Hi, I need a small reconnaissance drone for our field units: a fixed-wing aircraft that takes off and lands vertically. They work from clearings and courtyards, so there's no runway. It looks ahead with a nose camera and sends live video. Some will be lost, so this is a cheap product. A broken wing has to come off in the field with a hand tool.

It runs on a 14.4 V lithium-ion supply. Allow 200 g of payload at the nose camera; our standard camera is the 19 mm micro type, held by an M2 screw in each side. Cruise is about 16 m/s, and I want at least half an hour in the air, take-off and landing included. In hover each rotor should have half as much thrust again as it's carrying, even near the end of the pack. Keep the span under 1.5 m and the length under 1.1 m, so it fits in a pickup, and the weight under 3 kg ready to fly, before payload. They fly in dry weather up to 35 °C, and it will stand in full sun. Each one also comes with stands that hold it level on a table for servicing and display, with the propellers free to turn whatever position the moving parts are in.

We'll build about 100 a year in our own army workshop, which does 3D printing and hand assembly. The printers take 250 mm each way, and there's no money for moulds. Motors and electronics can be bought in.

# The design

Stations are millimetres behind the nose tip.

**1. What hover and cruise load it with**
I aim for 2.6 kg empty and 2.8 kg with payload, which is 27.5 N.
- Hover: the three rotors carry all of it.
- Full throttle: about 15.6 N a rotor at 14.4 V, pack sag included. This is an estimate still to be tested.
- Cruise: 0.5 × 1.225 × 16² = 157 Pa. The hardest pull is about 1.2 × 157 × 0.25 m² = 47 N, or 1.7 times the weight.

**2. Three rotors, two of which tilt**
- Four lift rotors and a pusher need two more motors, controllers and propellers, 101 g a set. Less two 20 g tilt servos, that adds about 160 g and leaves four stopped propellers in the airstream.
- A tail-sitter needs no tilt drive, but it hovers with its wing broadside. An 8 m/s gust pushes with 39 Pa × 0.25 m² × 1.2 = 12 N, a lean of 23°, and the camera looks at the sky.
- I choose two front rotors that tilt from 15° behind upright to fully forward, and one rear rotor that only lifts. Tilting the front pair in opposite directions gives yaw.

**3. Sharing the weight between rotors**
The front rotors stand at station 182 and the rear one at 716. Empty, the balance point is about station 335, near the wing's quarter chord. Payload in the nose moves it to about 313. Each front rotor then carries 27.5 × (716 − 313) / 534 / 2 = 10.4 N and the rear one 6.7 N. One 900 KV motor with a 10 × 5 propeller serves all three. At 10.4 N it needs about 0.19 N m of its rated 0.24.

**4. A wing that lifts 2.8 kg at 16 m/s**
The span is 1,332 mm and the chord runs from 227 to 157, about 0.25 m² with the part across the pod. The lift coefficient is 27.5 / (157 × 0.25) = 0.7, well short of stall. The section is 10.5% thick, so a 10 mm carbon spar fits inside it.

**5. Getting rotor thrust into the spars**
Each boom puts its rotor 136 mm ahead of the main spar. Held on that spar alone, it would twist round it. It therefore also takes a 6 mm outer spar 27 mm further aft: 15.6 × 136 / 27 = 79 N there and 94 N on the main spar. At the root, an 8 mm rear spar 97 mm behind the main one takes the twist, and the main spar carries 37.5 N. Even if the pod held it only at the sleeves' inner ends, 251 mm from the rotor, the stress is 37.5 × 251 / 58 mm³ = 162 MPa. Stronger motors on a full pack make it about 162 × 1.15 × (16.8 / 14.4)² = 254 MPa, against some 600 for a carbon tube. The boom is PETG, 29 × 18 with 1.4 mm walls. Its weakest section is just behind the main spar, where the leads rise through it: 79 N × 19 mm / 400 mm³ = 4 MPa.

**6. The tilt joint**
A servo lies across the boom's tip and turns a U-shaped yoke directly. A rod linkage would add play. The other leg runs on a 3 × 8 × 4 flanged bearing. The thrust line crosses the tilt axis, so the servo holds mainly the weight of motor and propeller: 0.75 N × 36 mm + 0.16 N × 52 mm = 0.035 N m in cruise, against 0.15 rated. The full 105° takes about 0.26 s at 400°/s.

**7. Rear rotor and V-tail on one tube**
A 16 mm carbon tube carries both. The rear motor's mount clamps it, and a 3 mm spring pin sets station and roll. The V-tail needs two panels, where a fin and tailplane need three; both take two servos.

**8. Skins within the weight and the printer**
About 0.8 kg of the airframe is foaming ASA, foamed to 0.74 g/cm³. In ordinary ASA at 1.07 it would weigh 0.36 kg more, which leaves only 40 g under the 3 kg limit and loads the front rotors further. Foaming PLA is easier to print, but it softens near 55 to 60 °C, and full sun warms a black hatch some 40 °C above the air, to 35 + 40 = 75 °C. ASA softens near 100 °C. PETG softens near 80 °C, too close for black booms, so they and the other prints that could be black are pale grey. That takes up about half as much sun: 35 + 20 = 55 °C. Skins are 0.85 to 1.0 mm. The pod is 298 mm wide at the wing, so its wide sections are halved; each wing is three segments and a tip. At the pod's seams one peg has a round hole and the others have slots, since prints shrink unequally. PETG takes the clamps, the sliding parts and most of the screws. The nose is ordinary ASA, because it holds tapping screws beside the warm video transmitter.

**9. Ailerons and ruddervators**
They hang on polyester leaves 0.15 mm thick, free over 4 mm. Three leaves at 35° need about 9 N mm. The full 157 Pa on an aileron of 0.0126 m², acting 17 mm behind its hinge, adds 34 N mm. The servo is rated at 60.

**10. Power and leads**
- The pack is 8.4 Ah, 121 Wh and 600 g. Hover with payload draws about 36 A.
- Full throttle on a full pack is about 33 A a motor, within the 45 A controllers.
- Servos have their own 5 V, 8 A supply, so a stalled servo can't pull down the autopilot.
- Motor and tilt leads run under each boom and through the wing to keyed plugs at the root. Tail leads run inside the tube.
- The receivers sit on shelves 94 mm from the centreline, away from the power wiring.

**Making**
- Filament printing: airframe in foaming ASA; booms, yokes, mounts, trays and latches in PETG; nose in ordinary ASA; stands in PETG, upright. ASA warps and gives off styrene, so its printers must be enclosed and vented. The tail tube's two clamps are reamed.
- Bent or coiled stainless wire: pushrods and latch springs.
- Laser-cut rubber, ordered: battery pad. Etched and populated, ordered: power board.
- Bought: carbon tubes, motors, propellers, servos, electronics and fasteners.

**Assembly**
1. Glue the pod halves with the spars in dry, then join the sections.
2. Fit the electronics through the rear hatch.
3. Build the tail on its tube, feed its leads forward, push it into the socket and fit the pinch bolt.
4. Build each wing with its wired boom. Slide it onto the spars, join three plugs and fit two M3 screws.
5. Fit nose, battery, hatches and, last, propellers.

For service, the hatches open by a spring latch and the nose comes off with four screws.

**Check against the brief**
- Span under 1.5 m: met, 1,332 mm. Length under 1.1 m: met, 991 mm.
- Under 3 kg: about 2.6 kg by estimate, to be weighed. With 0.39 kg of stands the set is about 2.99 kg, 13% over the 2,650 g I budgeted; 340 g must still come off.
- Vertical take-off and landing: to be tested. There is no undercarriage, so on the ground it rests on its belly and leans onto a wing tip. If it can't lift cleanly from there, it needs skids.
- 14.4 V supply: met, 4 × 3.6 V.
- 200 g payload: lifted, by the sums above. Even with the pack slid 35 mm aft, the balance stays about 14 mm ahead of where I want it; whether the ruddervators trim that has to be worked out. The nose fits only the 19 mm camera, so a larger one needs a new nose.
- Half as much thrust again: 15.6 / 10.4 = 1.5 at 14.4 V, but missed on a spent pack, 13.6 / 10.4 = 1.3. The front motors and propellers must still give 1.5 × 10.4 = 15.6 N there, 15% more than now, and more again if they or the ASA skins add weight. Which motor and propeller give it has to be found on a thrust stand, and a larger propeller also needs room over the wing when it tilts 15° back. The model below still has the present pair, and the stronger one must be in it before release. On a full pack it would draw about 33 × 1.15^1.5 = 41 A a motor, 114 A with the rear motor against the cells' 3 × 35 = 105 A, so the flight controller will cap the throttle there, at a setting taken from the measured draw.
- 16 m/s cruise: to be tested.
- Half an hour: to be tested. Using 80% of the pack and two minutes of hover leaves 80 Wh, or 170 W for 28 minutes. With a lift-to-drag ratio of 8 and half the power lost in the drive, I expect 27.5 × 16 / 8 / 0.5 = 110 W, plus about 10 W for the electronics.
- Wing off with a hand tool: met, two M3 screws and a hex key. Wing, boom and motor come off as one, so a broken tip costs the whole wing.
- Dry weather: met; nothing is sealed, so it can't fly in rain. Heat and sun: met for most prints in sun alone, by the sums in section 8: even a black skin at 75 °C would stay 25 °C below ASA's softening point, and pale PETG at 55 °C as far below its own. The dark green PETG root plates could near 75 °C, so they must be printed pale. Still to be measured, in sun after a hover: the pack, the electronics, and the PETG on the motors and black tail tube, which goes to ASA if it nears 80 °C. The weight and fit of the foamed ASA prints have to be tested.
- Stands: met. They hold it level, and the blades stay 128 mm above the table at their lowest and at least 35 mm clear of the stands. On feet only as deep as the 48 mm posts, a push of 25.5 × 48 / 235 = 5 N along the fuselage would tip them. Toes therefore reach 70 mm further fore and aft, which raises that to 25.5 × 118 / 235 = 13 N and adds about 56 g to the set. With a friction coefficient of about 0.3 the aircraft slides at 0.3 × 25.5 = 8 N, before it can tip, so for stiff plugs and screws one hand still has to steady it.
- 250 mm printers: met; the longest print is 245 mm.
- Live video: a 5.8 GHz transmitter is fitted; its range has to be tested.
- 100 a year, no moulds: nothing made in the workshop is moulded; the printing hours have to be worked out.
- Cheap: not costed; parts and labour must be priced.

Other weak spots: the rear propeller passes about 8 mm from the V-tail; how far tube and blades bend must be worked out. Tilted forward, the front blades hang below the belly, so a gliding landing breaks them unless the flight controller is set to tilt them up first. The tilt has no brake, so its servos must stay powered, and their single 5 V supply needs a backup.

design.py (build123d, millimetres) builds the pieces and their assembly, and ends with product, the parts list, where each made piece names the folder of its shop programs. Its other words: bodies: what moves as one, the first standing still; joins: how the copies of a body hold; joints: a tree, each at 0 in the pose drawn; stops: copies that meet at the end of a range; loops: pins that close a linkage; springs: their two ends; order: each copy with the way it comes from, and how far; show: about six seconds of the product at work; yearly: how many are made in a year; spec: the ratings, loads, sizes and flows of such a product; drives: what moves each axis; tools: tool points with their payload; balances: it walks, flies, swims or balances; harnesses: wires and cables with their ends, holds and runs, cut to length. Part 1 of 3:

FILE: design.py
"""Printed tilt-tricopter VTOL drone of 1332 span, on its three display stands."""
import math
from functools import cache

from build123d import *

# Aircraft coordinates: y from the nose tip aft, z up from the wing's chord plane, +x along the left wing.

ADD, CUT, KEEP = Mode.ADD, Mode.SUBTRACT, Mode.INTERSECT
FAR = 1100
SIDES = {"Left": 1, "Right": -1}

# Printed walls and fits
SKIN = 0.85
POD_WALL = 1.0
RIB, SPAR_FRAME = 1.0, 1.7
WEB = 0.9
BLUNT = 0.15  # off the highest and lowest corner of a fuselage section
SLIDE_FIT = 0.3
GLUE_FIT = 0.2
PRESS_FIT = CLAMP_FIT = PIVOT_FIT = 0.05  # in reamed and drilled seats
END_ROOM = 0.4  # at each end of a sawn tube
M3_CLEAR, M3_HEAD_ROOM = 3.4, 6.4
M2_CLEAR, M2_HEAD_ROOM, M2_PILOT = 2.4, 4.4, 1.6
INSERT_D, INSERT_L = 4, 5  # M3 heat-set insert
PEG_D, PEG_L = 4, 3  # locate the glued seams
PEG_FLOAT = 1.2  # a peg's slot is so much longer than wide, for prints that shrink unequally
BREATHER_D = 3  # opens a closed cell

# Wing and tail sections: Bezier heights as parts of the chord, after Eppler 205 and a 9% symmetric section
WING_FOIL = ((0.024, 0.047, 0.143, 0.076, 0.053), (-0.02, -0.033, -0.029, -0.02, -0.009))
TAIL_FOIL = ((0.023, 0.04, 0.06, 0.05, 0.038), (-0.023, -0.04, -0.06, -0.05, -0.038))
TRAILING_EDGE = 1.0

# Wing
JOINT_X, ROOT_PLATE = 150, 1
POD_X, ROOT_X = JOINT_X - ROOT_PLATE, JOINT_X + ROOT_PLATE
BOOM_X, WING_SEAM, TIP_X = 309, 444, 579
ROOT_CHORD, TIP_CHORD = (276, 503), (305, 462)
TIP_ROWS = [  # x, z, cant, leading edge, trailing edge, thickness factor
    (TIP_X, 0, 0, *TIP_CHORD, 1), (601, 2, 10, 307, 460, 0.97), (624, 8, 21, 318, 460, 0.9),
    (646, 18, 31, 338, 462, 0.8), (665, 30, 37, 364, 464, 0.6)]
MAIN_SPAR_D, MAIN_SPAR_L, MAIN_SPAR_Y = 10, 800, 318
REAR_SPAR_D, REAR_SPAR_L, REAR_SPAR_Y = 8, 600, 415
OUTER_SPAR_D, OUTER_SPAR_L, OUTER_SPAR_Y, OUTER_SPAR_X = 6, 430, 345, 165
SPAR_Z = 4
MOTOR_WAY, SERVO_WAY = (333, 4, 14, 13), (392, 6, 14, 10)  # cable holes: y, z, length, height
PLUG_WAY, PLUG_X = (337, 6, 23, 15), 116  # passes an MR60 plug into the pod, and where the wing's plugs lie
WING_PEG_Y, TIP_PIN_Y, TIP_PIN_D, TIP_PIN_L = 410, 395, 4, 20  # set the incidence of the outer segment and the tip
RETAINER_L, RETAINER_W, RETAINER_T = 46, 12, 5
RETAINERS = ((303, 1), (434, -1))  # y, and the side that the screw comes from
RETAINER_SCREW_X, RETAINER_SEATS = 157, {1: 11.5, -1: -0.5}

# Pod: control rows from the ridge out to the wing joint.
# x, leading edge, trailing edge, z of the leading edge, six upper heights, six lower heights
POD_ROWS = [
    (0, 0, 629, -33, -18, 24, 11, 101, 32, 6, -54, -74, -75, -134, -40, -20),
    (6, 1, 632, -33, -17, 16, 25, 89, 32, 6, -54, -74, -75, -134, -40, -20),
    (15, 4, 620, -33, -15, 6, 34, 75, 44, -4, -53, -75, -79, -118, -54, -10),
    (27, 13, 581, -33, -14, 0, 33, 62, 55, -5, -52, -73, -79, -98, -75, -7),
    (41, 32, 563, -32, -16, -2, 30, 55, 47, -4.5, -51, -67, -77, -83, -73, -5.5),
    (54, 67, 545, -30, -15, -3, 27, 52, 36, -3.5, -45, -59, -72, -71, -61, -4.5),
    (66, 131, 534, -23, -5, 1, 27, 47, 25, -2.5, -40, -51, -62, -55, -46, -3.5),
    (78, 204, 526, -15, 8, 3, 29, 41, 16, -1.5, -35, -36, -48, -38, -30, -2.5),
    (90, 241, 519, -8, 9, 4, 33, 35, 11, -0.5, -20, -24, -39, -25, -20, -1.5),
    (104, 260, 513, -3, 9, 7, 35, 27, 9, 0.5, -11, -17, -28, -11, -12, -0.5),
    (122, 272, 507, 0, 7, 9, 34, 21, 10, 0.5, -6, -11, -15, -4, -7, -0.5),
    (139, 275, 504, 0, 6, 11, 33, 18, 12, 0.5, -5, -8, -8, -4, -3, -0.5),
]
NOSE_Y, RING_T = 81, 5
POD_SEAMS = (NOSE_Y + RING_T, 185, 295, 370, 492, 620)
TRAY_Z, PLATE_Z, DECK_T = -54, -24, 2  # undersides of battery tray and controller plate
BAY_X = 58
FRAMES = {  # half of the opening in each frame, from the floor up
    POD_SEAMS[1]: [(52, TRAY_Z), (67, -28), (66, -4), (54, 12), (40, 20), (40, 60)],
    POD_SEAMS[2]: [(44, TRAY_Z), (76, -26), (76, 2), (22, 26)],
    MAIN_SPAR_Y: [(BAY_X, PLATE_Z), (BAY_X, 11), (22, 26)],
    POD_SEAMS[3]: [(BAY_X, PLATE_Z), (66, -12), (66, 6), (41, 17), (41, 60)],
    REAR_SPAR_Y: [(BAY_X, PLATE_Z), (BAY_X, 14), (35, 23), (35, 60)],
    POD_SEAMS[4]: [(12, -19), (24, -7), (12, 5)]}
SEAM_PEGS = dict(zip(POD_SEAMS, (  # x, z
    [(48, -28)], [(30, -66), (71, -16)], [(30, -62), (110, 0)], [(30, -48), (120, 5)], [(10, -32), (55, -6)])))
HOLED_SEAMS = {2: (POD_SEAMS[2], -1), 3: (POD_SEAMS[3], -1), 5: (POD_SEAMS[4], 1)}  # where a halved section takes pegs, and their way along y
KEEL_H, KEEL_PEGS = 13, {2: (205, 275), 3: (307, 355), 4: (385, 466)}  # gluing flange between the halves, and its pegs' y
WEB_PEGS = [(505, 14), (505, -29)]  # y, z, between the halves of the fifth section
AIR_OUTLETS = [(12, 455), (12, 477), (26, 466)]

# Nose
NOSE_SCREWS = [(x, z) for z in (0.5, -59) for x in (28, -28)]
NOSE_SCREW_Y = 76
RING_OPENING = (72, 48, 4)  # width, height, corner
COVER_Y, COVER_Z, NOSE_DECK = 65, -21, 1.5
COVER_SCREWS = [(s * x, y) for x, y in ((18.5, 19), (36.5, 44)) for s in (1, -1)]
COVER_SEAT = COVER_Z + 1.5
VENT_AT, VENT_SLOPE, VENT_PITCH, VENT = (0, 26.5, -8), 30, (4, 4.5), (4.2, 5.6)
AERIAL_HOLE_Y, AERIAL_HOLE_D = 77, 3.5
MOUTH = [(-5, -39), (48, -39), (30, -72), (-5, -72)]
CAMERA_AT, CAMERA_PITCH, CAMERA_W, CHEEK = (0, 40, -43), 15, 19, 2  # 19 mm micro camera
VIDEO_Y, VIDEO_W, VIDEO_H, VIDEO_HOLES = 47, 28, 9, 20  # 20 x 20 pattern
VIDEO_BOSS = 2  # air between the warm transmitter and the deck

# Hatches: y, half width and corner radius at the front and at the rear; the seam between the halves
FRONT_HATCH, FRONT_HATCH_SEAM = ((100, 40.5, 36), (278, 51, 28)), 190
REAR_HATCH, REAR_HATCH_SEAM = ((319, 53, 20), (478, 32, 32)), 395
HATCH_T, HATCH_SEAT, LEDGE_T, LEDGE_W = 1.4, 1.6, 1.4, 5
HATCH_LOW, LEDGE_FLARE = {FRONT_HATCH: 7, REAR_HATCH: 17}, {FRONT_HATCH: 0, REAR_HATCH: 20}  # z under the rim, slope of the ledge's back
TONGUE_W, TONGUE_DROP = 16, {FRONT_HATCH: 1.4, REAR_HATCH: 2.1}
LATCH_Z, LATCH_TRAVEL = 41, 5
BOLT_W, BOLT_H, BOLT_Y = 6, 4.5, (-25, -1.5)  # from the hatch's edge
KNOB_W, KNOB_H, KNOB_Y = 3, 10, (-17, -9)
GUIDE_W, GUIDE_H, GUIDE_Y = 11, 6.5, (-39, -6)
SPRING_D, SPRING_WIRE, SPRING_FITTED, SPRING_FREE, SPRING_COILS = 4, 0.4, 12, 15, 9
SPRING_AT = (0, BOLT_Y[0] - SPRING_FITTED, -2.5)

# Servo
SERVO_L, SERVO_W, SERVO_AXIS = 22.8, 12.2, 6.1
SERVO_UP, SERVO_DOWN, SERVO_COLLAR, SERVO_TOP = 6.8, 15.9, 10.8, 13.8  # from the underside of the ears
EAR_SPAN, EAR_T, EAR_PITCH = 32.3, 2.5, 27.8
SERVO_MID = SERVO_AXIS - SERVO_L / 2
EAR_HOLES = (SERVO_MID + EAR_PITCH / 2, SERVO_MID - EAR_PITCH / 2)
SERVO_LEAD = (SERVO_AXIS, 0, 4 - SERVO_DOWN)
LEAD_GROOVE_W, LEAD_GROOVE = 4.6, 1.9  # the lead rides in it while the case goes in
SPLINE_D, SPLINE_TEETH = 4.8, 21
ARM_HUB, ARM_TIP, ARM_T, ARM_R, ARM_TOP, TILT_ARM_TOP = 7.2, 5, 1.5, 12, 15, 18
ARM_MID = ARM_TOP - ARM_T / 2

# Motor and propeller
MOTOR_D, MOTOR_H, MOTOR_BASE, MOTOR_PCD = 33.4, 25.2, 3.5, 19
STATOR_D, STATOR_H, STATOR_Z, SHAFT_D, SHAFT_L = 28, 12, 13, 5, 15
MOTOR_LEAD = (0, -15, 1.75)
PROP_HUB_D, PROP_HUB_H, BLADES = 15, 8, 3
BLADE_ROWS = [  # radius, chord, pitch angle, thickness, height; 10 x 5 inches
    (5, 9, 28, 3, 4.2), (18, 16, 28, 2.6, 5.3), (36, 27, 25, 2.4, 6.6), (56, 26, 20, 2.1, 7),
    (80, 21, 14, 1.7, 7), (104, 15, 11, 1.3, 6.8), (120, 9, 10, 1, 6.5), (127, 3.5, 9, 0.7, 6.2)]

# Boom and tilt yoke
BOOM_W, BOOM_H, BOOM_FRONT, BOOM_BACK, BOOM_WALL = 29, 18, 170, 326, 1.4
SADDLE_W, SADDLE_BACK, SADDLE_T = 37, 327, 1.2
NOTCH_X = (BOOM_X - BOOM_W / 2 - GLUE_FIT, BOOM_X + BOOM_W / 2 + GLUE_FIT)  # the wing's ribs on both sides of the boom
HEEL_BACK, HEEL_LOW = OUTER_SPAR_Y + 8, -3.3  # the boom runs on under the skin, round the outer spar
DUCT_W, DUCT_Y, DUCT_WALL, DUCT_TIE_Y = 20, (184, 345), 1.2, 203
TILT_Y, TILT_Z, TILT_RANGE = 182, 5, (-15, 90)
TILT_SERVO_X, AXLE_WALL = -6, 2.5  # the ears' seat from the boom's middle
YOKE_X, YOKE_W, YOKE_LEG, YOKE_BRIDGE = (-24.5, 21.5), 20, 4, (18, 23)
BEARING_D, BEARING_W, FLANGE_D, FLANGE_T = 8, 4, 9.5, 0.9  # F693ZZ
NUT_H, SHIM_T = 2.4, 0.5
BEARING_X = BOOM_W / 2 + NUT_H + SHIM_T

# Tail tube, socket and rear mount
TUBE_D, TUBE_L, TUBE_Y, TAIL_Z = 16, 430, 521, -7
SOCKET_D, COLLAR_D, COLLAR_L = 21, 27, 23
COLLAR_BOLT, COLLAR_SEAT, COLLAR_SLIT_Y = (0, 633, TAIL_Z - 8.3), 7.5, 600  # the pinch bolt lies in a notch of the tube
REAR_MOTOR_Y = TUBE_Y + 195
MOUNT_D, MOUNT_H, MOUNT_PLATE, CLAMP_Z, CLAMP_X, CLAMP_SLIT = 33, 30, 5, -11.3, 7, 1.2
MOUNT_RECESS, MOUNT_RECESS_ARC, MOUNT_RIM = 0.7, 105, 4
CLAMP_INSERT_X, MOUNT_PIN_D, MOUNT_PIN_L, MOUNT_PIN_WALL = -9, 3, 30, 0.25  # the cross pin sets the mount's station and roll
MOTOR_HOLE_Y, TAIL_LEAD_Y = 672, 850  # cable slots in the tube

# V-tail, along the panel's span from the tube's axis
DIHEDRAL = 35
TAIL_STUB, TAIL_SEAM, TAIL_END = 30, 153, 260
TAIL_ROOT_CHORD, TAIL_END_CHORD = (809, 956), (910, 989)
TAIL_TIP_ROWS = [(TAIL_END, *TAIL_END_CHORD, 1), (266, 915, 990, 0.9), (271, 927, 990.5, 0.7), (274, 944, 991, 0.45)]
HUB_D, HUB_Y = 30, (761, 781, 878, 960, 989)  # front, end of the taper, seam, cone, end
SKID = [(879, -13), (895, -20), (912, -28.5), (927, -31.5), (941, -30), (949, -22), (958, -13)]
SKID_W = 5
SPIGOT_D, SPIGOT_L = 17.9, 3  # for the tail cone
TAIL_SPAR_D, TAIL_SPARS = 4, ((-20, -37, 255), (-80, -42, 55))  # ahead of the hinge, start, length; the long ones key into the tube
TAIL_PEG_Y = 893

# Control surfaces: each hinge's frame has its origin at the horn, x along the hinge and y aft
AILERON_X, AILERON_SEAM = (BOOM_X, 558), 427
AILERON_AT, AILERON_SWEEP, AILERON_THROW = (456, 423, 3.5), -4.5, 20
AILERON_LINK, AILERON_LEAVES = 48, (-118, -58, 72)
RUDDER_X, RUDDER_SEAM = (TAIL_STUB, 250.5), 155
RUDDER_AT, RUDDER_SWEEP, RUDDER_THROW = (38, 921, 0), 10, 35
RUDDER_LINK, RUDDER_LEAVES = 56, (30, 85, 180)
HINGE_GAP, END_GAP, NOSE_FLAT = 0.8, 1.5, 1.2
LEAF_W, LEAF_L, LEAF_T = 20, 25, 0.15
LEAF_FREE, LEAF_MOUTH = 4, 0.8  # the unglued length that bends: 1.1% strain and 9 N mm at 35 degrees
JOINER_L = 6  # a surface's inner half plugs into the outer one
HORN_T, HORN_TAB = 1.5, (6, 16)
ROD_D, ROD_BEND, ROD_X, ROD_LEG, ROD_TAIL = 1.2, 1.8, 2.7, 4, 7  # the tail is the stopper's range of trim
STOPPER_D, STOPPER_TOP, STOPPER_PIN, STOPPER_STUD = 5, 6.5, 2.4, 3
KEEPER_D, KEEPER_T, KEEPER_GRIP = 5, 0.2, 0.1
LINK_FACE = ARM_T / 2 + 0.1  # stopper, nut and keeper stand this far from the middle of arm and horn
SERVO_BAY = (484, 351, 389)  # outer end, front, rear
LID_T, LID_LAP, LID_END = 1.5, 1.5, 492
LID_Z = AILERON_AT[2] - SERVO_W / 2
LID_SCREWS = [(450, 356), (488, 357), (488, 382)]

# Equipment
TRAY_W, TRAY_T, TRAY_Y = 64, 3, (NOSE_Y + 1, 297)
PACK_W, PACK_L, PACK_H, PACK_Y = 56, 136, 38, 150  # twelve 18650 cells
PAD_W, PAD_L, PAD_T, PAD_R = 52, 130, 1, 4
STRAP_W, STRAP_T = 20, 1.5
STRAP_Y = (122, 170)  # the pack slides under them to trim the balance
PACK_SOCKET = (0, PACK_L / 2, PACK_H + 5.5)  # XT90
PLATE_OUTLINE = [(56, 297), (56, 425), (24, 470)]
STACK_Y, STACK_HOLES, STACK_BOSS, STANDOFF_H = 368, 30.5, 5, 12  # 30.5 x 30.5 pattern
BOARD_W, BOARD_L, BOARD_T, BOARD_R, BOARD_HOLE = 58, 82, 1.6, 3, 3.2
BATTERY_PADS, ESC_PADS = ([(-4, -34)], 14, 4.4), ([(18, 33), (-18, 33), (0, 33)], 7.8, 2.5)  # middles, pitch, drill
PILOT_W, PILOT_L, HEADER_H, HEADER_PITCH, TAIL_HEADER_Y = 44, 52, 8, 5, 17
PILOT_SOCKETS = {  # x, y, width, depth, height
    "gps": (14, 22, 11, 5.5, 4), "video": (0, -22, 8, 5.5, 4), "radio": (-14, 22, 8, 5.5, 4), "power": (6, -8, 13, 6, 7), "servos": (-7, -8, 9, 9, 9)}
ESC_W, ESC_L, ESC_H = 17, 35, 7
ESC_AT = [(39, 376, 0), (-39, 376, 0), (-6, 446, 90)]  # x, y, turn
TIE_W, TIE_T = 2.5, 1
PERCH_L, PERCH_H, PERCH_ROOF = 12, 3.5, 1.5  # holds a speed controller in the air, over its tie's tunnel
SHELF_AT, SHELF_W = (94, 448, -6), 24  # for the receivers, away from the power wiring and the carbon
GPS_SIZE, RADIO_SIZE = (20, 20, 8), (13, 20, 6)

# Supply in a hover with the payload: the pack, each speed controller, one motor phase (rms)
VOLTS, PACK_AMPS, ESC_AMPS, PHASE_AMPS = 14.4, 36, (14, 14, 7), 15
# Rails: all six servos stalled; autopilot and receivers; video
SERVO_AMPS, PILOT_AMPS, VIDEO_AMPS = 7.2, 0.5, 0.35

# Display stand
STAND_H, POST_W, FORK_W, FORK_DEPTH = 245, 48, 21, 10
FOOT_W, FOOT_H, FOOT_CHAMFER = 152, 22, 8
TOE_L, TOE_H = 70, 12  # fore and aft of the post, so that a push slides the aircraft before it tips
GUSSET_W, GUSSET_H, GUSSET_T = 128, 106, 8
STAND_WALL, STAND_CELL = 1.2, 14.8
STAND_AT = [(BOOM_X, 264), (-BOOM_X, 264), (0, 694)]  # x, back face
REST_Z = TAIL_Z - TUBE_D / 2
HEIGHT = STAND_H - FORK_DEPTH - REST_Z

TILT_POSE = {1: 7, -1: 3}
ROTOR_POSE = (-6, 176, -11)
AILERON_POSE = -10
RUDDER_POSE = {1: 0, -1: -RUDDER_THROW}

AILERON_HINGE = Pos(AILERON_AT) * Rot(0, 0, AILERON_SWEEP)
RUDDER_HINGE = Pos(RUDDER_AT) * Rot(0, 0, RUDDER_SWEEP)
PANELS = {1: Pos(0, 0, TAIL_Z) * Rot(0, -DIHEDRAL, 0), -1: Pos(0, 0, TAIL_Z) * Rot(0, DIHEDRAL - 180, 0)}
LATCHES = {FRONT_HATCH: Pos(0, FRONT_HATCH[1][0], LATCH_Z), REAR_HATCH: Pos(0, REAR_HATCH[0][0], LATCH_Z) * Rot(0, 0, 180)}
MOTOR_HOLES = [(Rot(0, 0, 45 + 90 * k) * Pos(MOTOR_PCD / 2, 0)).position for k in range(4)]
CORNERS = [(a / 2, b / 2) for a in (1, -1) for b in (1, -1)]
X, Y, Z = Vector(1, 0, 0), Vector(0, 1, 0), Vector(0, 0, 1)
ALL = (-FAR, FAR)


# ---------------------------------------------------------------- features

def about(middle, width):
    return middle - width / 2, middle + width / 2


def seat(origin, z_dir, x_dir=None):
    return Plane(origin, x_dir=x_dir, z_dir=z_dir).location


def block(xs, ys, zs, mode=ADD, at=Pos()):
    """A box between three pairs of limits."""
    low, high = zip(*map(sorted, (xs, ys, zs)))
    add(at * Solid.make_box(*(b - a for a, b in zip(low, high)), Plane(low)), mode=mode)


def pin(start, way, d, length, mode=ADD, at=Pos()):
    """A round boss, or with CUT a bore."""
    add(at * Solid.make_cylinder(d / 2, length, Plane(start, z_dir=way)), mode=mode)


def prism(plane, points, span, mode=ADD, at=Pos()):
    """A polygon on a plane, extruded between two offsets."""
    face = Face(Wire.make_polygon([plane.from_local_coords((u, v, span[0])) for u, v in points]))
    add(at * Solid.extrude(face, plane.z_dir * (span[1] - span[0])), mode=mode)


def peg(foot, way, bed=None):
    """A locating peg with its lead-in; one that prints lying is sloped on the side toward the bed."""
    with BuildPart() as stud:
        pin(foot, way, PEG_D, PEG_L)
        chamfer(stud.edges().sort_by(Axis(foot, way))[-1], 0.7)
        if bed is not None:
            split(bisect_by=Plane(Vector(foot) + bed * (PEG_D / 2 + 0.3), z_dir=-bed - way))
    return stud.part


def peg_hole(foot, way):
    pin(foot, way, PEG_D + GLUE_FIT, PEG_L + END_ROOM, CUT)


def peg_holes(feet, way):
    """The holes of one seam: the first is round, and the others are slots that point at it."""
    first, *others = map(Vector, feet)
    peg_hole(first, way)
    for foot in others:
        with BuildSketch(Plane(foot, x_dir=foot - first, z_dir=way)) as slot:
            SlotCenterToCenter(PEG_FLOAT, PEG_D + GLUE_FIT)
        extrude(slot.sketch, amount=PEG_L + END_ROOM, dir=way, mode=CUT)


def other_hand(piece):
    with BuildPart() as part:
        add(piece)
        mirror(about=Plane.YZ, mode=Mode.REPLACE)
    return part.part


def servo_seat(link, body_side, lead_side):
    """A surface's servo in its hinge's frame: the output lies parallel to the hinge, a link's length ahead."""
    return seat((body_side * ARM_MID, -link, 0), X * -body_side, Y * lead_side)


# ---------------------------------------------------------------- sections

def foil(x, front, back, factor=1, shape=WING_FOIL):
    upper, lower = ([h * (back - front) * factor for h in side] for side in shape)
    return (x, front, back, 0, *upper, TRAILING_EDGE / 2, *lower, -TRAILING_EDGE / 2)


def wing_row(x):
    return foil(x, *(a + (b - a) * (x - ROOT_X) / (TIP_X - ROOT_X) for a, b in zip(ROOT_CHORD, TIP_CHORD)))


def tail_row(x):
    return foil(x, *(a + (b - a) * x / TAIL_END for a, b in zip(TAIL_ROOT_CHORD, TAIL_END_CHORD)), shape=TAIL_FOIL)


def pod_row(u):
    """The row at u, from 0 at the ridge to 1 at the wing joint, on the cubic B-spline of the control rows."""
    rows = [*POD_ROWS, foil(POD_X, *ROOT_CHORD)]
    n = len(rows) - 3
    knots, k = [0, 0, 0, *range(n + 1), n, n, n], min(int(u * n), n - 1)
    rows = rows[k:k + 4]
    for r in (1, 2, 3):
        shares = [(u * n - knots[k + j + r]) / (knots[k + j + 4] - knots[k + j + r]) for j in range(4 - r)]
        rows = [[p + (q - p) * f for p, q in zip(rows[j], rows[j + 1])] for j, f in enumerate(shares)]
    return rows[0]


def spot(row, t):
    """A point of a section: t is 0 at the leading edge, 1 at the upper and -1 at the lower trailing edge."""
    heights, t = (row[3], *(row[4:10] if t > 0 else row[10:])), abs(t)
    z = sum(math.comb(6, i) * t ** i * (1 - t) ** (6 - i) * h for i, h in enumerate(heights))
    return Vector(row[0], row[1] + (row[2] - row[1]) * t * t, z)


def outline(row):
    ys = [row[1] + (row[2] - row[1]) * i * (i - 1) / 30 for i in range(7)]
    upper, lower = ([(row[0], y, z) for y, z in zip(ys, (row[3], *side))] for side in (row[4:10], row[10:]))
    return Wire([Edge.make_bezier(*upper), Edge.make_line(upper[-1], lower[-1]), Edge.make_bezier(*lower[::-1])])


def inset(row, wall, nose, tail, next_row=None):
    """The section a wall further in, from `nose` behind the leading edge to `tail` before the trailing edge."""
    chord, count = row[2] - row[1], 14
    first, last = math.sqrt(nose / chord), math.sqrt(1 - tail / chord)

    def inside(t):
        span = spot(next_row, t) - spot(row, t) if next_row else X
        p = spot(row, t) - span.cross(spot(row, t + 0.01) - spot(row, t - 0.01)).normalized() * wall
        return p if 0 < row[0] < POD_X else Vector(row[0], p.Y, p.Z)

    upper, lower = ([inside(s * (first + (last - first) * k / count)) for k in range(count + 1)] for s in (1, -1))
    curves = [Edge.make_spline(points, parameters=list(range(count + 1))) for points in (upper, lower[::-1])]
    front = [Edge.make_line(lower[0], upper[0])] if nose else []
    return Wire([curves[0], Edge.make_line(upper[-1], lower[-1]), curves[1], *front])


def panel(row, *span):
    return Solid.make_loft([outline(row(x)) for x in span], True)


def panel_room(row, *span):
    return Solid.make_loft([inset(row(x), SKIN, 2, 11) for x in span], True)


@cache
def pod_skin():
    return Solid.make_loft([outline(pod_row(k / 20)) for k in range(21)])


@cache
def pod_room():
    return Solid.make_loft([inset(pod_row(k / 20), POD_WALL, 0, 14, pod_row(k / 20 + 0.001)) for k in range(21)])


def ridge(y):
    row = pod_row(0)
    return spot(row, math.sqrt(y / row[2])).Z


def belly(y):
    row = pod_row(0)
    return round(spot(row, -math.sqrt(y / row[2])).Z)


# ---------------------------------------------------------------- nose

@cache
def nose_shell():
    """Nose and cover in one, with the pockets of the four nose screws."""
    screws = [(x, z, math.copysign(20, z - COVER_Z)) for x, z in NOSE_SCREWS if x > 0]
    with BuildPart() as room:
        add(pod_room())
        block(ALL, (-1, NOSE_Y - 2 * RIB), ALL, KEEP)
        block(ALL, ALL, (COVER_Z - NOSE_DECK, COVER_Z), CUT)
        for x, z, out in screws:
            block(about(x, M3_HEAD_ROOM + 2.4), (28, NOSE_Y), (z - math.copysign(M3_HEAD_ROOM / 2 + 1.2, out), z + out), CUT)
        for x, y in COVER_SCREWS[::2]:
            pin((x, y, COVER_Z - 7), Z, 7, 30, CUT)
        for y in about(VIDEO_Y, VIDEO_HOLES):
            pin((VIDEO_HOLES / 2, y, COVER_Z), -Z, 6, 7, CUT)
    with BuildPart() as shell:
        add(pod_skin())
        block(ALL, (-1, NOSE_Y), ALL, KEEP)
        add(room.part, mode=CUT)
        for x, z, out in screws:
            with BuildSketch(Plane.XZ.offset(-NOSE_SCREW_Y)), Locations((x, z + out / 2)):
                SlotCenterToCenter(abs(out), M3_HEAD_ROOM, rotation=90)
            extrude(amount=NOSE_Y, mode=CUT)
            pin((x, NOSE_SCREW_Y, z), Y, M3_CLEAR, 10, CUT)
        mirror(about=Plane.YZ)
    return shell.part


def cut_ring_opening(front):
    with BuildSketch(Plane.XZ.offset(-front)) as opening, Locations((0, TRAY_Z + RING_OPENING[1] / 2)):
        RectangleRounded(*RING_OPENING)
    extrude(opening.sketch, amount=-10, mode=CUT)


def make_nose():
    with BuildPart() as nose:
        add(nose_shell())
        block(ALL, (-1, COVER_Y), (COVER_Z, FAR), CUT)
        prism(Plane.YZ, MOUTH, ALL, CUT)
        _, y, z = CAMERA_AT
        for s in (1, -1):  # the camera's cheeks
            prism(Plane.YZ, [(y - 6, COVER_Z - 1), (y - 6, z - 5), (y + 4, z - 5), (y + 31, COVER_Z - 1)], (s * (CAMERA_W / 2 + 0.1), s * (CAMERA_W / 2 + CHEEK)))
        cut_ring_opening(NOSE_Y - 2 * RIB)
        prism(Plane.XY, [(-22, NOSE_Y), (-5, COVER_Y - 2), (5, COVER_Y - 2), (22, NOSE_Y)], about(COVER_Z, 6), CUT)  # cable and air way
        pin(Vector(CAMERA_AT) - X * CAMERA_W, X, M2_CLEAR, 2 * CAMERA_W, CUT)
        pin((0, AERIAL_HOLE_Y, 5), Z, AERIAL_HOLE_D, 20, CUT)
        bosses = [(a * VIDEO_HOLES, VIDEO_Y + b * VIDEO_HOLES) for a, b in CORNERS]
        for x, y in bosses:
            pin((x, y, COVER_Z), Z, 6, VIDEO_BOSS)
        for x, y in COVER_SCREWS + bosses:
            pin((x, y, COVER_Z - 5.5), Z, M2_PILOT, 5.5 + VIDEO_BOSS, CUT)
    return nose.part


def make_nose_cover():
    wide, long = VENT
    with BuildPart() as cover:
        add(nose_shell())
        block(ALL, (-1, COVER_Y - GLUE_FIT), (COVER_Z, FAR), KEEP)
        with BuildSketch(Plane(Pos(VENT_AT) * Rot(VENT_SLOPE, 0, 0))):
            with Locations(*[(k * VENT_PITCH[0], n * VENT_PITCH[1]) for k in range(-3, 4) for n in range(abs(k) - 4, 5 - abs(k), 2)]):
                Polygon((wide / 2, 0), (0, long / 2), (-wide / 2, 0), (0, -long / 2))
        extrude(amount=10, both=True, mode=CUT)
        for x, y in COVER_SCREWS:
            pin((x, y, COVER_Z), Z, M2_CLEAR, 5, CUT)
            pin((x, y, COVER_SEAT), Z, M2_HEAD_ROOM, 30, CUT)
    return cover.part


def make_nose_ring():
    with BuildPart() as ring:
        add(pod_skin())
        block(ALL, (NOSE_Y, POD_SEAMS[0]), ALL, KEEP)
        mirror(about=Plane.YZ)
        cut_seam_holes(POD_SEAMS[0], -1)
        cut_ring_opening(NOSE_Y)
        for x, z in NOSE_SCREWS:
            pin((x, NOSE_Y, z), Y, INSERT_D, RING_T, CUT)
    return ring.part


# ---------------------------------------------------------------- fuselage and hatches

@cache
def hatch_prism(hatch, grow, depth=0, flare=0):
    """Half a hatch's outline, upright; with a depth, only what lies above that depth under the skin."""
    (front, front_half, front_r), (back, back_half, back_r) = hatch
    with BuildPart() as part:
        with BuildSketch(Plane.XY.offset(HATCH_LOW[hatch])) as plan:
            Polygon((-front_half, front), (front_half, front), (back_half, back), (-back_half, back), align=None)
            fillet(plan.vertices().group_by(Axis.Y)[0], front_r)
            fillet(plan.vertices().group_by(Axis.Y)[-1], back_r)
            if grow:
                offset(amount=grow)
        extrude(amount=50, taper=-flare)
        block((0, FAR), ALL, ALL, KEEP)
        if depth:
            add(Pos(0, 0, -depth) * pod_skin(), mode=CUT)
    return part.part


def frame(station, span):
    """A frame's plate, less the equipment bay and an air way under its floor."""
    points = FRAMES[station]
    floor = points[0][1]
    with BuildPart() as plate:
        block((-1, JOINT_X), span, (-100, 55))
        prism(Plane.XZ, [(-2, floor), *points, (-2, points[-1][1])], ALL, CUT)
        if floor <= PLATE_Z:
            pin((13, 0, floor - 12), Y, 10, FAR, CUT)
    return plate.part


def add_seam_pegs(station, way, bed=None):
    for x, z in SEAM_PEGS[station]:
        add(peg((x, station, z), way, bed))


def cut_seam_holes(station, way):
    """Halves are glued into a section first, so a cross seam has one round hole over its whole width."""
    peg_holes([(s * x, station, z) for s in SIDES.values() for x, z in SEAM_PEGS[station]], Y * way)


def leave_keel(front, back):
    prism(Plane.YZ, [(front, belly(front) + KEEL_H), (back, belly(back) + KEEL_H), (back, -100), (front, -100)], (-1, RIB), CUT)


def middle_pegs(n):
    return [(0, y, belly(y) + KEEL_H / 2 + 0.5) for y in KEEL_PEGS[n]] if n in KEEL_PEGS else [(0, y, z) for y, z in WEB_PEGS]


def left_half(section, n, bed=None):
    with BuildPart() as half:
        add(section)
        for foot in middle_pegs(n):
            add(peg(foot, -X, bed))
        if n in HOLED_SEAMS:
            cut_seam_holes(*HOLED_SEAMS[n])
    return half.part


def right_half(section, n):
    with BuildPart() as half:
        add(other_hand(section))
        peg_holes(middle_pegs(n), -X)
        if n in HOLED_SEAMS:
            cut_seam_holes(*HOLED_SEAMS[n])
    return half.part


def cut_cable_ways(span, ways):
    for y, z, long, high in ways:
        with BuildSketch(Plane.YZ.offset(span[0])) as hole, Locations((y, z)):
            RectangleRounded(long, high, 3)
        extrude(hole.sketch, amount=span[1] - span[0], mode=CUT)


def leave_retainer_block(y):
    block(about(JOINT_X, RETAINER_L + 4), about(y, RETAINER_W + 4), ALL, CUT)


def cut_retainer_socket(y, fit):
    block(about(JOINT_X + 0.25, RETAINER_L + 0.5), about(y, RETAINER_W + fit), about(SPAR_Z, RETAINER_T + fit), CUT)


def blunt(section):
    box = section.bounding_box()
    block(ALL, ALL, (box.min.Z + BLUNT, box.max.Z - BLUNT), KEEP)


def pod_section(span, room, hatch):
    """Half a fuselage section: the skin, less its room, with the ledge and latch keeper of a hatch."""
    with BuildPart() as hollow:
        add(room)
        add(hatch_prism(hatch, 2.5, HATCH_SEAT + LEDGE_T, LEDGE_FLARE[hatch]), mode=CUT)
        block(about(0, GUIDE_W), (-LEDGE_W - 1, 2), (0, 10), CUT, LATCHES[hatch])
    with BuildPart() as section:
        add(pod_skin())
        block(ALL, span, ALL, KEEP)
        add(hollow.part, mode=CUT)
        add(hatch_prism(hatch, 0, HATCH_SEAT), mode=CUT)
        add(hatch_prism(hatch, -LEDGE_W), mode=CUT)
        blunt(section.part)
    return section.part


def make_fuselage_1():
    front, back = POD_SEAMS[0:2]
    with BuildPart() as room:
        add(pod_room())
        block(ALL, (front, back), ALL, KEEP)
        add(frame(back, (back - RIB, back)), mode=CUT)
        for x, z in SEAM_PEGS[front]:  # a bracket under each peg
            prism(Plane.XY, [(x - 3, front), (x - 3, front + 1), (x + 27, front + 31), (x + 27, front)], about(z, PEG_D + 2), CUT)
    with BuildPart() as section:
        add(pod_section((front, back), room.part, FRONT_HATCH))
        add_seam_pegs(front, -Y)
        mirror(about=Plane.YZ)
        cut_seam_holes(back, -1)
    return section.part


@cache
def fuselage_2():
    front, back = POD_SEAMS[1:3]
    with BuildPart() as room:
        add(pod_room())
        block((-1, POD_X - RIB), (front, back), ALL, KEEP)
        add(frame(front, (front, front + RIB)), mode=CUT)
        add(frame(back, (back - RIB, back)), mode=CUT)
        leave_keel(front, back)
    with BuildPart() as section:
        add(pod_section((front, back), room.part, FRONT_HATCH))
        add_seam_pegs(front, -Y)
    return section.part


def spar_section(front, back, spar_y, spar_d, retainer_y, way, shelf=False):
    """A half section under the rear hatch, with a spar's sleeve on its web and a retainer's socket."""
    with BuildPart() as room:
        add(pod_room())
        block((-1, POD_X - RIB), (front, back), ALL, KEEP)
        add(frame(front, (front, front + RIB)), mode=CUT)
        add(frame(spar_y, about(spar_y, SPAR_FRAME)), mode=CUT)
        add(frame(back, (back - SPAR_FRAME, back)), mode=CUT)
        pin((BAY_X, spar_y, SPAR_Z), X, spar_d + SLIDE_FIT + 2 * POD_WALL, JOINT_X, CUT)
        leave_retainer_block(retainer_y)
        leave_keel(front, back)
        if shelf:
            block((-SHELF_W / 2, SHELF_W + 10), about(0, SHELF_W), (-RIB, 0), CUT, Pos(SHELF_AT))
    with BuildPart() as section:
        add(pod_section((front, back), room.part, REAR_HATCH))
        pin((0, spar_y, SPAR_Z), X, spar_d + SLIDE_FIT, JOINT_X, CUT)
        cut_retainer_socket(retainer_y, GLUE_FIT)
        cut_cable_ways((POD_X - RIB, POD_X), [way])
        add_seam_pegs(front, -Y, X)
    return section.part


@cache
def fuselage_3():
    return spar_section(*POD_SEAMS[2:4], MAIN_SPAR_Y, MAIN_SPAR_D, RETAINERS[0][0], PLUG_WAY)


@cache
def fuselage_4():
    with BuildPart() as section:
        add(spar_section(*POD_SEAMS[3:5], REAR_SPAR_Y, REAR_SPAR_D, RETAINERS[1][0], SERVO_WAY, shelf=True))
        add_seam_pegs(POD_SEAMS[4], Y, X)
        with BuildSketch(Plane.XY.offset(PLATE_Z)), Locations(*AIR_OUTLETS):
            RegularPolygon(7, 4)
        extrude(amount=-50, mode=CUT)
    return section.part


@cache
def fuselage_5():
    front, back = POD_SEAMS[4:6]
    with BuildPart() as room:
        add(pod_room())
        block((-1, 110), (front + RIB, back - 30), ALL, KEEP)
        pin((0, front, TAIL_Z), Y, SOCKET_D + GLUE_FIT + 2 * RIB, back - front, CUT)
        block(about(0, 2 * WEB), ALL, ALL, CUT)
    with BuildPart() as section:
        add(pod_skin())
        block(ALL, (front, back), ALL, KEEP)
        add(room.part, mode=CUT)
        pin((0, TUBE_Y, TAIL_Z), Y, SOCKET_D + GLUE_FIT, back - front, CUT)
        pin((0, front, TAIL_Z), Y, TUBE_D - 2, back - front, CUT)
        pin((30, front, TAIL_Z), Y, 26, RIB, CUT)  # lightening hole
        blunt(section.part)
    return section.part


def make_left_fuselage_2():
    return left_half(fuselage_2(), 2, Y)


def make_left_fuselage_3():
    return left_half(fuselage_3(), 3)


def make_left_fuselage_4():
    return left_half(fuselage_4(), 4)


def make_left_fuselage_5():
    return left_half(fuselage_5(), 5, -Y)


@cache
def whole_hatch(hatch, seam):
    """A hatch with its tongue at one end, the latch's pad and slot at the other, and a gluing rib at its seam."""
    edge, inward = (hatch[0][0], 1) if hatch == FRONT_HATCH else (hatch[1][0], -1)
    top = round(ridge(edge + inward) - HATCH_SEAT - LEDGE_T - TONGUE_DROP[hatch], 1)
    tongue = [(1, top), (1, top - 2), (10, top - 2), (24, top + 12), (LEDGE_W + 2, top + 12), (LEDGE_W + 2, top)]
    with BuildPart() as under:
        add(Pos(0, 0, -HATCH_T) * pod_skin())
        prism(Plane.YZ, [(edge + inward * y, z) for y, z in tongue], about(0, TONGUE_W), CUT)
        prism(Plane.YZ, [(GUIDE_Y[0] - 10, 10), (GUIDE_Y[0], 0), (GUIDE_Y[1], 0), (GUIDE_Y[1], 10)], about(0, GUIDE_W), CUT, LATCHES[hatch])
        block(about(0, 64), about(seam, 3), (round(ridge(seam)) - 10, FAR), CUT)
    with BuildPart() as lid:
        add(pod_skin())
        add(hatch_prism(hatch, -SLIDE_FIT), mode=KEEP)
        add(under.part, mode=CUT)
        mirror(about=Plane.YZ)
        block(about(0, KNOB_W + 2 * SLIDE_FIT), (KNOB_Y[0] - LATCH_TRAVEL, KNOB_Y[1]), (-1, KNOB_H), CUT, LATCHES[hatch])
    return lid.part


def hatch_half(hatch, seam, end):
    with BuildPart() as half:
        add(whole_hatch(hatch, seam))
        block(ALL, (seam, end), ALL, KEEP)
    return half.part


def make_front_hatch_fore():
    return hatch_half(FRONT_HATCH, FRONT_HATCH_SEAM, 0)


def make_front_hatch_aft():
    return hatch_half(FRONT_HATCH, FRONT_HATCH_SEAM, FAR)


def make_rear_hatch_fore():
    return hatch_half(REAR_HATCH, REAR_HATCH_SEAM, 0)


def make_rear_hatch_aft():
    return hatch_half(REAR_HATCH, REAR_HATCH_SEAM, FAR)


def make_latch_guide():
    with BuildPart() as guide:
        block(about(0, GUIDE_W), GUIDE_Y, (-GUIDE_H, 0))
        chamfer(guide.edges().group_by(Axis.Z)[0], 0.5)
        block(about(0, BOLT_W + 0.5), (BOLT_Y[0] - SPRING_FITTED, 0), (-BOLT_H - 0.5, 0), CUT)
    return guide.part


def make_latch_slide():
    (back, tip), top = BOLT_Y, -0.25
    with BuildPart() as slide:
        prism(Plane.YZ, [(back, top), (tip, top), (tip, top - 1), (tip - 3.5, top - BOLT_H), (back, top - BOLT_H)], about(0, BOLT_W))
        block(about(0, KNOB_W), KNOB_Y, (top, KNOB_H))
        fillet(slide.edges().filter_by(Axis.X).group_by(Axis.Z)[-1], 2)
    return slide.part


def make_latch_spring():
    return tube(SPRING_D, SPRING_D - 2 * SPRING_WIRE, SPRING_FITTED)


def make_battery_tray():
    with BuildPart() as tray:
        with BuildSketch():
            RectangleRounded(TRAY_Y[1] - TRAY_Y[0], TRAY_W - SLIDE_FIT, 3)
            with Locations(*[(y - sum(TRAY_Y) / 2, s * TRAY_W / 2) for y in STRAP_Y for s in (1, -1)]):
                Rectangle(STRAP_W + 2, TRAY_W - PACK_W, mode=CUT)
            with GridLocations(42, 24, 5, 2):
                SlotOverall(32, 12, mode=CUT)
        extrude(amount=TRAY_T)
    return tray.part


def make_grip_pad():
    with BuildPart() as pad:
        with BuildSketch():
            RectangleRounded(PAD_W, PAD_L, PAD_R)
        extrude(amount=PAD_T)
    return pad.part


def make_controller_plate():
    perches = [Pos(x, y) * Rot(0, 0, turn) for x, y, turn in ESC_AT]
    with BuildPart() as plate:
        with BuildSketch(Plane.XY.offset(PLATE_Z)) as plan:
            Polygon(*PLATE_OUTLINE, *[(-x, y) for x, y in PLATE_OUTLINE[::-1]], align=None)
            fillet(plan.vertices(), 3)
            with Locations(*perches), GridLocations(0, PERCH_L + 14, 1, 2):  # air to the speed controllers' undersides
                RectangleRounded(ESC_W, 10, 2, mode=CUT)
            with Locations((0, STACK_Y)):
                SlotOverall(76, 18, rotation=90, mode=CUT)
            with Locations((0, STACK_Y - 42)), GridLocations(2 * ESC_AT[0][0], 0, 2, 1):
                RectangleRounded(20, 44, 3, mode=CUT)
        extrude(amount=DECK_T)
        for perch in perches:
            top = perch * Pos(0, 0, PLATE_Z + DECK_T)
            block(about(0, ESC_W), about(0, PERCH_L), (0, PERCH_H), at=top)
            block(about(0, ESC_W), about(0, TIE_W + 1.5), (0, PERCH_H - PERCH_ROOF), CUT, top)
        for a, b in CORNERS:
            pin((a * STACK_HOLES, STACK_Y + b * STACK_HOLES, PLATE_Z), Z, 2 * INSERT_D, DECK_T + STACK_BOSS)
            pin((a * STACK_HOLES, STACK_Y + b * STACK_HOLES, PLATE_Z), Z, INSERT_D, DECK_T + STACK_BOSS, CUT)
    return plate.part


# ---------------------------------------------------------------- wing

def make_root_plate():
    with BuildPart() as plate:
        extrude(Face(outline(foil(0, *ROOT_CHORD))), amount=ROOT_PLATE / 2, both=True)
        for y, d in ((MAIN_SPAR_Y, MAIN_SPAR_D), (REAR_SPAR_Y, REAR_SPAR_D)):
            pin((-1, y, SPAR_Z), X, d + SLIDE_FIT, 2, CUT)
        for y, _ in RETAINERS:
            block(ALL, about(y, RETAINER_W + SLIDE_FIT), about(SPAR_Z, RETAINER_T + SLIDE_FIT), CUT)
        cut_cable_ways((-1, 1), (PLUG_WAY, SERVO_WAY))
    return plate.part


def make_wing_retainer():
    with BuildPart() as bar:
        Box(RETAINER_L, RETAINER_W, RETAINER_T)
        chamfer(bar.edges().filter_by(Axis.X, reverse=True), 1)
        with Locations((RETAINER_SCREW_X - JOINT_X, 0)):
            Hole(INSERT_D / 2)
    return bar.part


def leave_spar_sleeve(y, d, span=(0, FAR)):
    block(span, about(y, WEB), ALL, CUT)
    pin((span[0], y, SPAR_Z), X, d + SLIDE_FIT + 2 * SKIN, span[1] - span[0], CUT)


def leave_boom_rib(face, side, back):
    """The rib that a flank of the boom is glued to, from the leading edge to a spar's web."""
    block((face, face + side * SPAR_FRAME), (0, back), ALL, CUT)


def leave_peg_seat(x, y, z):
    """Solid between the skins round a seam's peg, with an arch of 45 degrees on each side."""
    near, far = PEG_L + RIB, PEG_L + RIB + 20
    prism(Plane.XZ, [(x + s * u, z + s * v) for s in (1, -1) for u, v in ((far, -20), (near, 0), (far, 20))], about(-y, 2 * PEG_D), CUT)


def leave_pad(x, width, reach, zs, hinge):
    """Solid round a slot at the hinge, with ends at 45 degrees."""
    prism(Plane.XY, [(x - width / 2 - abs(reach), 0), (x - width / 2, reach), (x + width / 2, reach), (x + width / 2 + abs(reach), 0)], zs, CUT, hinge)


def cut_leaf_slots(leaves, hinge):
    for x in leaves:
        block(about(x, LEAF_W + 1), about(0, LEAF_L + 1), about(0, LEAF_T + GLUE_FIT), CUT, hinge)
        block(about(x, LEAF_W + 1), about(0, LEAF_FREE), about(0, LEAF_MOUTH), CUT, hinge)


def behind_hinge(hinge, span, wall=0):
    with BuildPart() as bay:
        block(ALL, (-HINGE_GAP - wall, 100), about(0, 60), at=hinge)
        block((span[0] - wall, span[1] + wall), ALL, ALL, KEEP)
    return bay.part


def cut_boom_notch():
    block(NOTCH_X, (0, BOOM_BACK), ALL, CUT)
    block(about(BOOM_X, DUCT_W - 3), (0, OUTER_SPAR_Y - 5), (-FAR, 0), CUT)


def cut_tip_pin_bore():
    pin((TIP_X - TIP_PIN_L / 2 - END_ROOM, TIP_PIN_Y, SPAR_Z), X, TIP_PIN_D + GLUE_FIT, TIP_PIN_L + 2 * END_ROOM, CUT)


@cache
def make_left_wing_1():
    with BuildPart() as room:
        add(panel_room(wing_row, ROOT_X + RIB, BOOM_X + 1))
        leave_spar_sleeve(MAIN_SPAR_Y, MAIN_SPAR_D)
        leave_spar_sleeve(OUTER_SPAR_Y, OUTER_SPAR_D, (0, NOTCH_X[0]))
        leave_spar_sleeve(REAR_SPAR_Y, REAR_SPAR_D)
        leave_boom_rib(NOTCH_X[0], -1, MAIN_SPAR_Y)
        for y, _ in RETAINERS:
            leave_retainer_block(y)
        add(behind_hinge(AILERON_HINGE, AILERON_X, RIB), mode=CUT)
    with BuildPart() as wing:
        add(panel(wing_row, ROOT_X, BOOM_X))
        add(room.part, mode=CUT)
        pin((0, MAIN_SPAR_Y, SPAR_Z), X, MAIN_SPAR_D + SLIDE_FIT, FAR, CUT)
        bore, end = REAR_SPAR_D + SLIDE_FIT, REAR_SPAR_L / 2 + END_ROOM
        pin((0, REAR_SPAR_Y, SPAR_Z), X, bore, end, CUT)
        add(seat((end, REAR_SPAR_Y, SPAR_Z), X) * Solid.make_cone(bore / 2, 1, bore / 2), mode=CUT)  # a roof that prints unsupported
        pin((OUTER_SPAR_X, OUTER_SPAR_Y, SPAR_Z), X, OUTER_SPAR_D + GLUE_FIT, FAR, CUT)
        cut_cable_ways((ROOT_X, ROOT_X + RIB), (MOTOR_WAY, SERVO_WAY))
        pin((ROOT_X, ROOT_CHORD[0] + 11, SPAR_Z), X, BREATHER_D, RIB, CUT)
        cut_boom_notch()
        for y, side in RETAINERS:
            cut_retainer_socket(y, SLIDE_FIT)
            pin((RETAINER_SCREW_X, y, SPAR_Z - side * 3.5), Z * side, M3_CLEAR, 20, CUT)
            pin((RETAINER_SCREW_X, y, RETAINER_SEATS[side]), Z * side, M3_HEAD_ROOM, 20, CUT)
    return wing.part

@cache
def make_left_wing_2():
    with BuildPart() as room:
        add(panel_room(wing_row, BOOM_X - 1, WING_SEAM - RIB))
        add(behind_hinge(AILERON_HINGE, AILERON_X, RIB), mode=CUT)
        leave_spar_sleeve(MAIN_SPAR_Y, MAIN_SPAR_D)
        leave_spar_sleeve(OUTER_SPAR_Y, OUTER_SPAR_D, (NOTCH_X[1], FAR))
        leave_boom_rib(NOTCH_X[1], 1, OUTER_SPAR_Y)
        for x in AILERON_LEAVES[:2]:
            leave_pad(x, LEAF_W + 3, -LEAF_L / 2 - 1.5, about(0, 2 * NOSE_FLAT), AILERON_HINGE)
    with BuildPart() as wing:
        add(panel(wing_row, BOOM_X, WING_SEAM))
        add(behind_hinge(AILERON_HINGE, AILERON_X), mode=CUT)
        add(room.part, mode=CUT)
        pin((0, MAIN_SPAR_Y, SPAR_Z), X, MAIN_SPAR_D + SLIDE_FIT, MAIN_SPAR_L / 2 + END_ROOM, CUT)
        pin((0, MAIN_SPAR_Y, SPAR_Z), X, MAIN_SPAR_D - 2, FAR, CUT)
        pin((0, OUTER_SPAR_Y, SPAR_Z), X, OUTER_SPAR_D + GLUE_FIT, FAR, CUT)
        cut_cable_ways((WING_SEAM - RIB, WING_SEAM), [SERVO_WAY])
        peg_hole((WING_SEAM, WING_PEG_Y, SPAR_Z), -X)
        for y in about(MAIN_SPAR_Y, 20):
            pin((WING_SEAM, y, 2), -X, BREATHER_D, RIB, CUT)
        cut_boom_notch()
        cut_leaf_slots(AILERON_LEAVES[:2], AILERON_HINGE)
    return wing.part


@cache
def make_left_wing_3():
    end, front, back = SERVO_BAY
    with BuildPart() as room:
        add(panel_room(wing_row, WING_SEAM - 1, TIP_X - RIB))
        add(behind_hinge(AILERON_HINGE, ALL, RIB), mode=CUT)
        leave_spar_sleeve(OUTER_SPAR_Y, OUTER_SPAR_D)
        leave_pad(AILERON_LEAVES[2], LEAF_W + 3, -LEAF_L / 2 - 1.5, about(0, 2 * NOSE_FLAT), AILERON_HINGE)
        prism(Plane.XZ, [(0, LID_Z + RIB), (LID_END + 1, LID_Z + RIB), (LID_END + 9, LID_Z - 5), (0, LID_Z - 5)], (-back - LID_LAP - RIB, -OUTER_SPAR_Y), CUT)
        leave_peg_seat(WING_SEAM, WING_PEG_Y, SPAR_Z)
        block((TIP_X - TIP_PIN_L / 2 - END_ROOM - RIB, FAR), about(TIP_PIN_Y, TIP_PIN_D + GLUE_FIT + 2 * RIB), ALL, CUT)
        (x, y), *outer = LID_SCREWS  # screw bosses, each on a ramp
        prism(Plane.XY, [(x - 3, OUTER_SPAR_Y), (x - 3, y + 3), (x + 3, y + 3), (x + 6 + y - OUTER_SPAR_Y, OUTER_SPAR_Y)], (-FAR, LID_Z + 7), CUT)
        for x, y in outer:
            prism(Plane.XZ, [(x - 3, LID_Z - 5), (x - 3, LID_Z + 7), (x + 3, LID_Z + 7), (x + 15, LID_Z - 5)], about(-y, 6), CUT)
    with BuildPart() as wing:
        add(panel(wing_row, WING_SEAM, TIP_X))
        add(behind_hinge(AILERON_HINGE, AILERON_X), mode=CUT)
        add(room.part, mode=CUT)
        pin((0, OUTER_SPAR_Y, SPAR_Z), X, OUTER_SPAR_D + GLUE_FIT, FAR, CUT)
        cut_leaf_slots(AILERON_LEAVES[2:], AILERON_HINGE)
        add(peg((WING_SEAM, WING_PEG_Y, SPAR_Z), -X))
        cut_tip_pin_bore()
        block((0, LID_END), (front - LID_LAP, back + LID_LAP), (-FAR, LID_Z), CUT)
        x, y = (v + 3 for v in LID_SCREWS[0])
        prism(Plane.XY, [(0, y), (x, y), (x, front), (end, front), (end, back), (0, back)], (LID_Z, 0), CUT)
        for x, y in LID_SCREWS:
            pin((x, y, LID_Z), Z, M2_PILOT, 6, CUT)
    return wing.part


@cache
def make_left_wing_tip():
    rows = [(Pos(x, 0, z) * Rot(0, -cant, 0), foil(0, *chord)) for x, z, cant, *chord in TIP_ROWS]
    spar_end = OUTER_SPAR_X + OUTER_SPAR_L + END_ROOM
    with BuildPart() as room:
        add(Solid.make_loft([at * inset(row, POD_WALL, 5, 13) for at, row in rows]))
        block((0, TIP_X + RIB), ALL, ALL, CUT)
        block((-4, 50), ALL, about(0, 40), CUT, rows[-1][0])
        block((0, spar_end + RIB), about(OUTER_SPAR_Y, OUTER_SPAR_D + 2 * RIB + GLUE_FIT), ALL, CUT)
        block((0, TIP_X + TIP_PIN_L / 2 + END_ROOM + RIB), about(TIP_PIN_Y, TIP_PIN_D + GLUE_FIT + 2 * RIB), ALL, CUT)
        block(ALL, about(REAR_SPAR_Y, WEB), ALL, CUT)
    with BuildPart() as tip:
        add(Solid.make_loft([at * outline(row) for at, row in rows]))
        add(room.part, mode=CUT)
        pin((0, OUTER_SPAR_Y, SPAR_Z), X, OUTER_SPAR_D + GLUE_FIT, spar_end, CUT)
        cut_tip_pin_bore()
        for y in about(REAR_SPAR_Y, 10):
            pin((TIP_X, y, 3), X, BREATHER_D, RIB, CUT)
    return tip.part


def surface_half(row, hinge, span, outer, throw, leaves, horn):
    """Half an aileron or ruddervator, hollow and bevelled for its throw. The inner half's joiner is glued into the outer one."""
    def nose(y):
        rise = 12 * math.tan(math.radians(throw + 2))
        return [(y, NOSE_FLAT), (y + rise, NOSE_FLAT + 12), (100, 20), (100, -20), (y + rise, -NOSE_FLAT - 12), (y, -NOSE_FLAT)]

    with BuildPart() as room:
        add(panel_room(row, span[0] + (-RIB if outer else RIB), span[1] - RIB))
        prism(Plane.YZ, nose(HINGE_GAP + 1.1), ALL, KEEP, hinge)
        for x in leaves:
            leave_pad(x, LEAF_W + 3, LEAF_L / 2 + 1.5, ALL, hinge)
        if horn:
            leave_pad(0, HORN_T + 3, HORN_TAB[1] + 1.5, ALL, hinge)
    with BuildPart() as surface:
        add(panel(row, *span))
        prism(Plane.YZ, nose(HINGE_GAP), ALL, KEEP, hinge)
        add(room.solids().sort_by(SortBy.VOLUME)[-1], mode=CUT)
        if not outer:
            with BuildPart(mode=Mode.PRIVATE) as joiner:
                add(Solid.make_loft([inset(row(x), SKIN + GLUE_FIT / 2, 2, 16) for x in (span[1] - RIB / 2, span[1] + JOINER_L)], True))
                prism(Plane.YZ, nose(HINGE_GAP + 1.1 + GLUE_FIT), ALL, KEEP, hinge)
            add(joiner.part)
            pin(joiner.part.center() - X * JOINER_L, X, 1.5, 2 * JOINER_L, CUT)  # breather hole
        cut_leaf_slots(leaves, hinge)
        if horn:
            block(about(0, HORN_T + SLIDE_FIT), (HORN_TAB[0] - GLUE_FIT / 2, HORN_TAB[1] + GLUE_FIT / 2), ALL, CUT, hinge)
    return surface.part


@cache
def make_left_aileron_inner():
    return surface_half(wing_row, AILERON_HINGE, (AILERON_X[0] + 1, AILERON_SEAM), 0, AILERON_THROW, AILERON_LEAVES[:2], False)


@cache
def make_left_aileron_outer():
    return surface_half(wing_row, AILERON_HINGE, (AILERON_SEAM, AILERON_X[1] - 1), 1, AILERON_THROW, AILERON_LEAVES[2:], True)


@cache
def make_left_servo_cover():
    _, front, back = SERVO_BAY
    servo = AILERON_HINGE * servo_seat(AILERON_LINK, 1, 1)
    with BuildPart() as lid:
        block((WING_SEAM + SLIDE_FIT, LID_END - SLIDE_FIT), (front - LID_LAP + SLIDE_FIT, back + LID_LAP - SLIDE_FIT), (LID_Z - LID_T, LID_Z))
        fillet(lid.edges().filter_by(Axis.Z), 2)
        block((-3, 2), about(-AILERON_LINK, 16), ALL, CUT, AILERON_HINGE)
        for x in EAR_HOLES:
            block(about(x, 4.6), (-3, SERVO_W / 2 + 1), (-6, 0), at=servo)
            pin((x, 0, 0), -Z, M2_PILOT, 6, CUT, servo)
        for x, y in LID_SCREWS:
            pin((x, y, LID_Z), -Z, M2_CLEAR, LID_T, CUT)
    return lid.part


def make_control_horn():
    with BuildPart() as horn:
        with BuildSketch(Plane.YZ):
            Polygon((HORN_TAB[1], 2.5), (HORN_TAB[0], 2.5), (HORN_TAB[0], -6), (-1, 2.8 - ARM_R), (1, -2.8 - ARM_R), (HORN_TAB[1], -7), align=None)
            with Locations((0, -ARM_R)):
                Circle(3)
                Circle((ROD_D + PIVOT_FIT) / 2, mode=CUT)
        extrude(amount=HORN_T / 2, both=True)
    return horn.part


def pushrod(link):
    """Wire, straight through the servo arm's stopper and bent through the horn."""
    with BuildPart() as rod:
        with BuildLine():
            FilletPolyline((ROD_X, -ROD_TAIL), (ROD_X, link), (-ROD_LEG, link), radius=ROD_BEND)
        with BuildSketch(Plane((ROD_X, -ROD_TAIL, 0), z_dir=Y)):
            Circle(ROD_D / 2)
        sweep()
    return rod.part


def make_aileron_pushrod():
    return pushrod(AILERON_LINK)


def make_tail_pushrod():
    return pushrod(RUDDER_LINK)
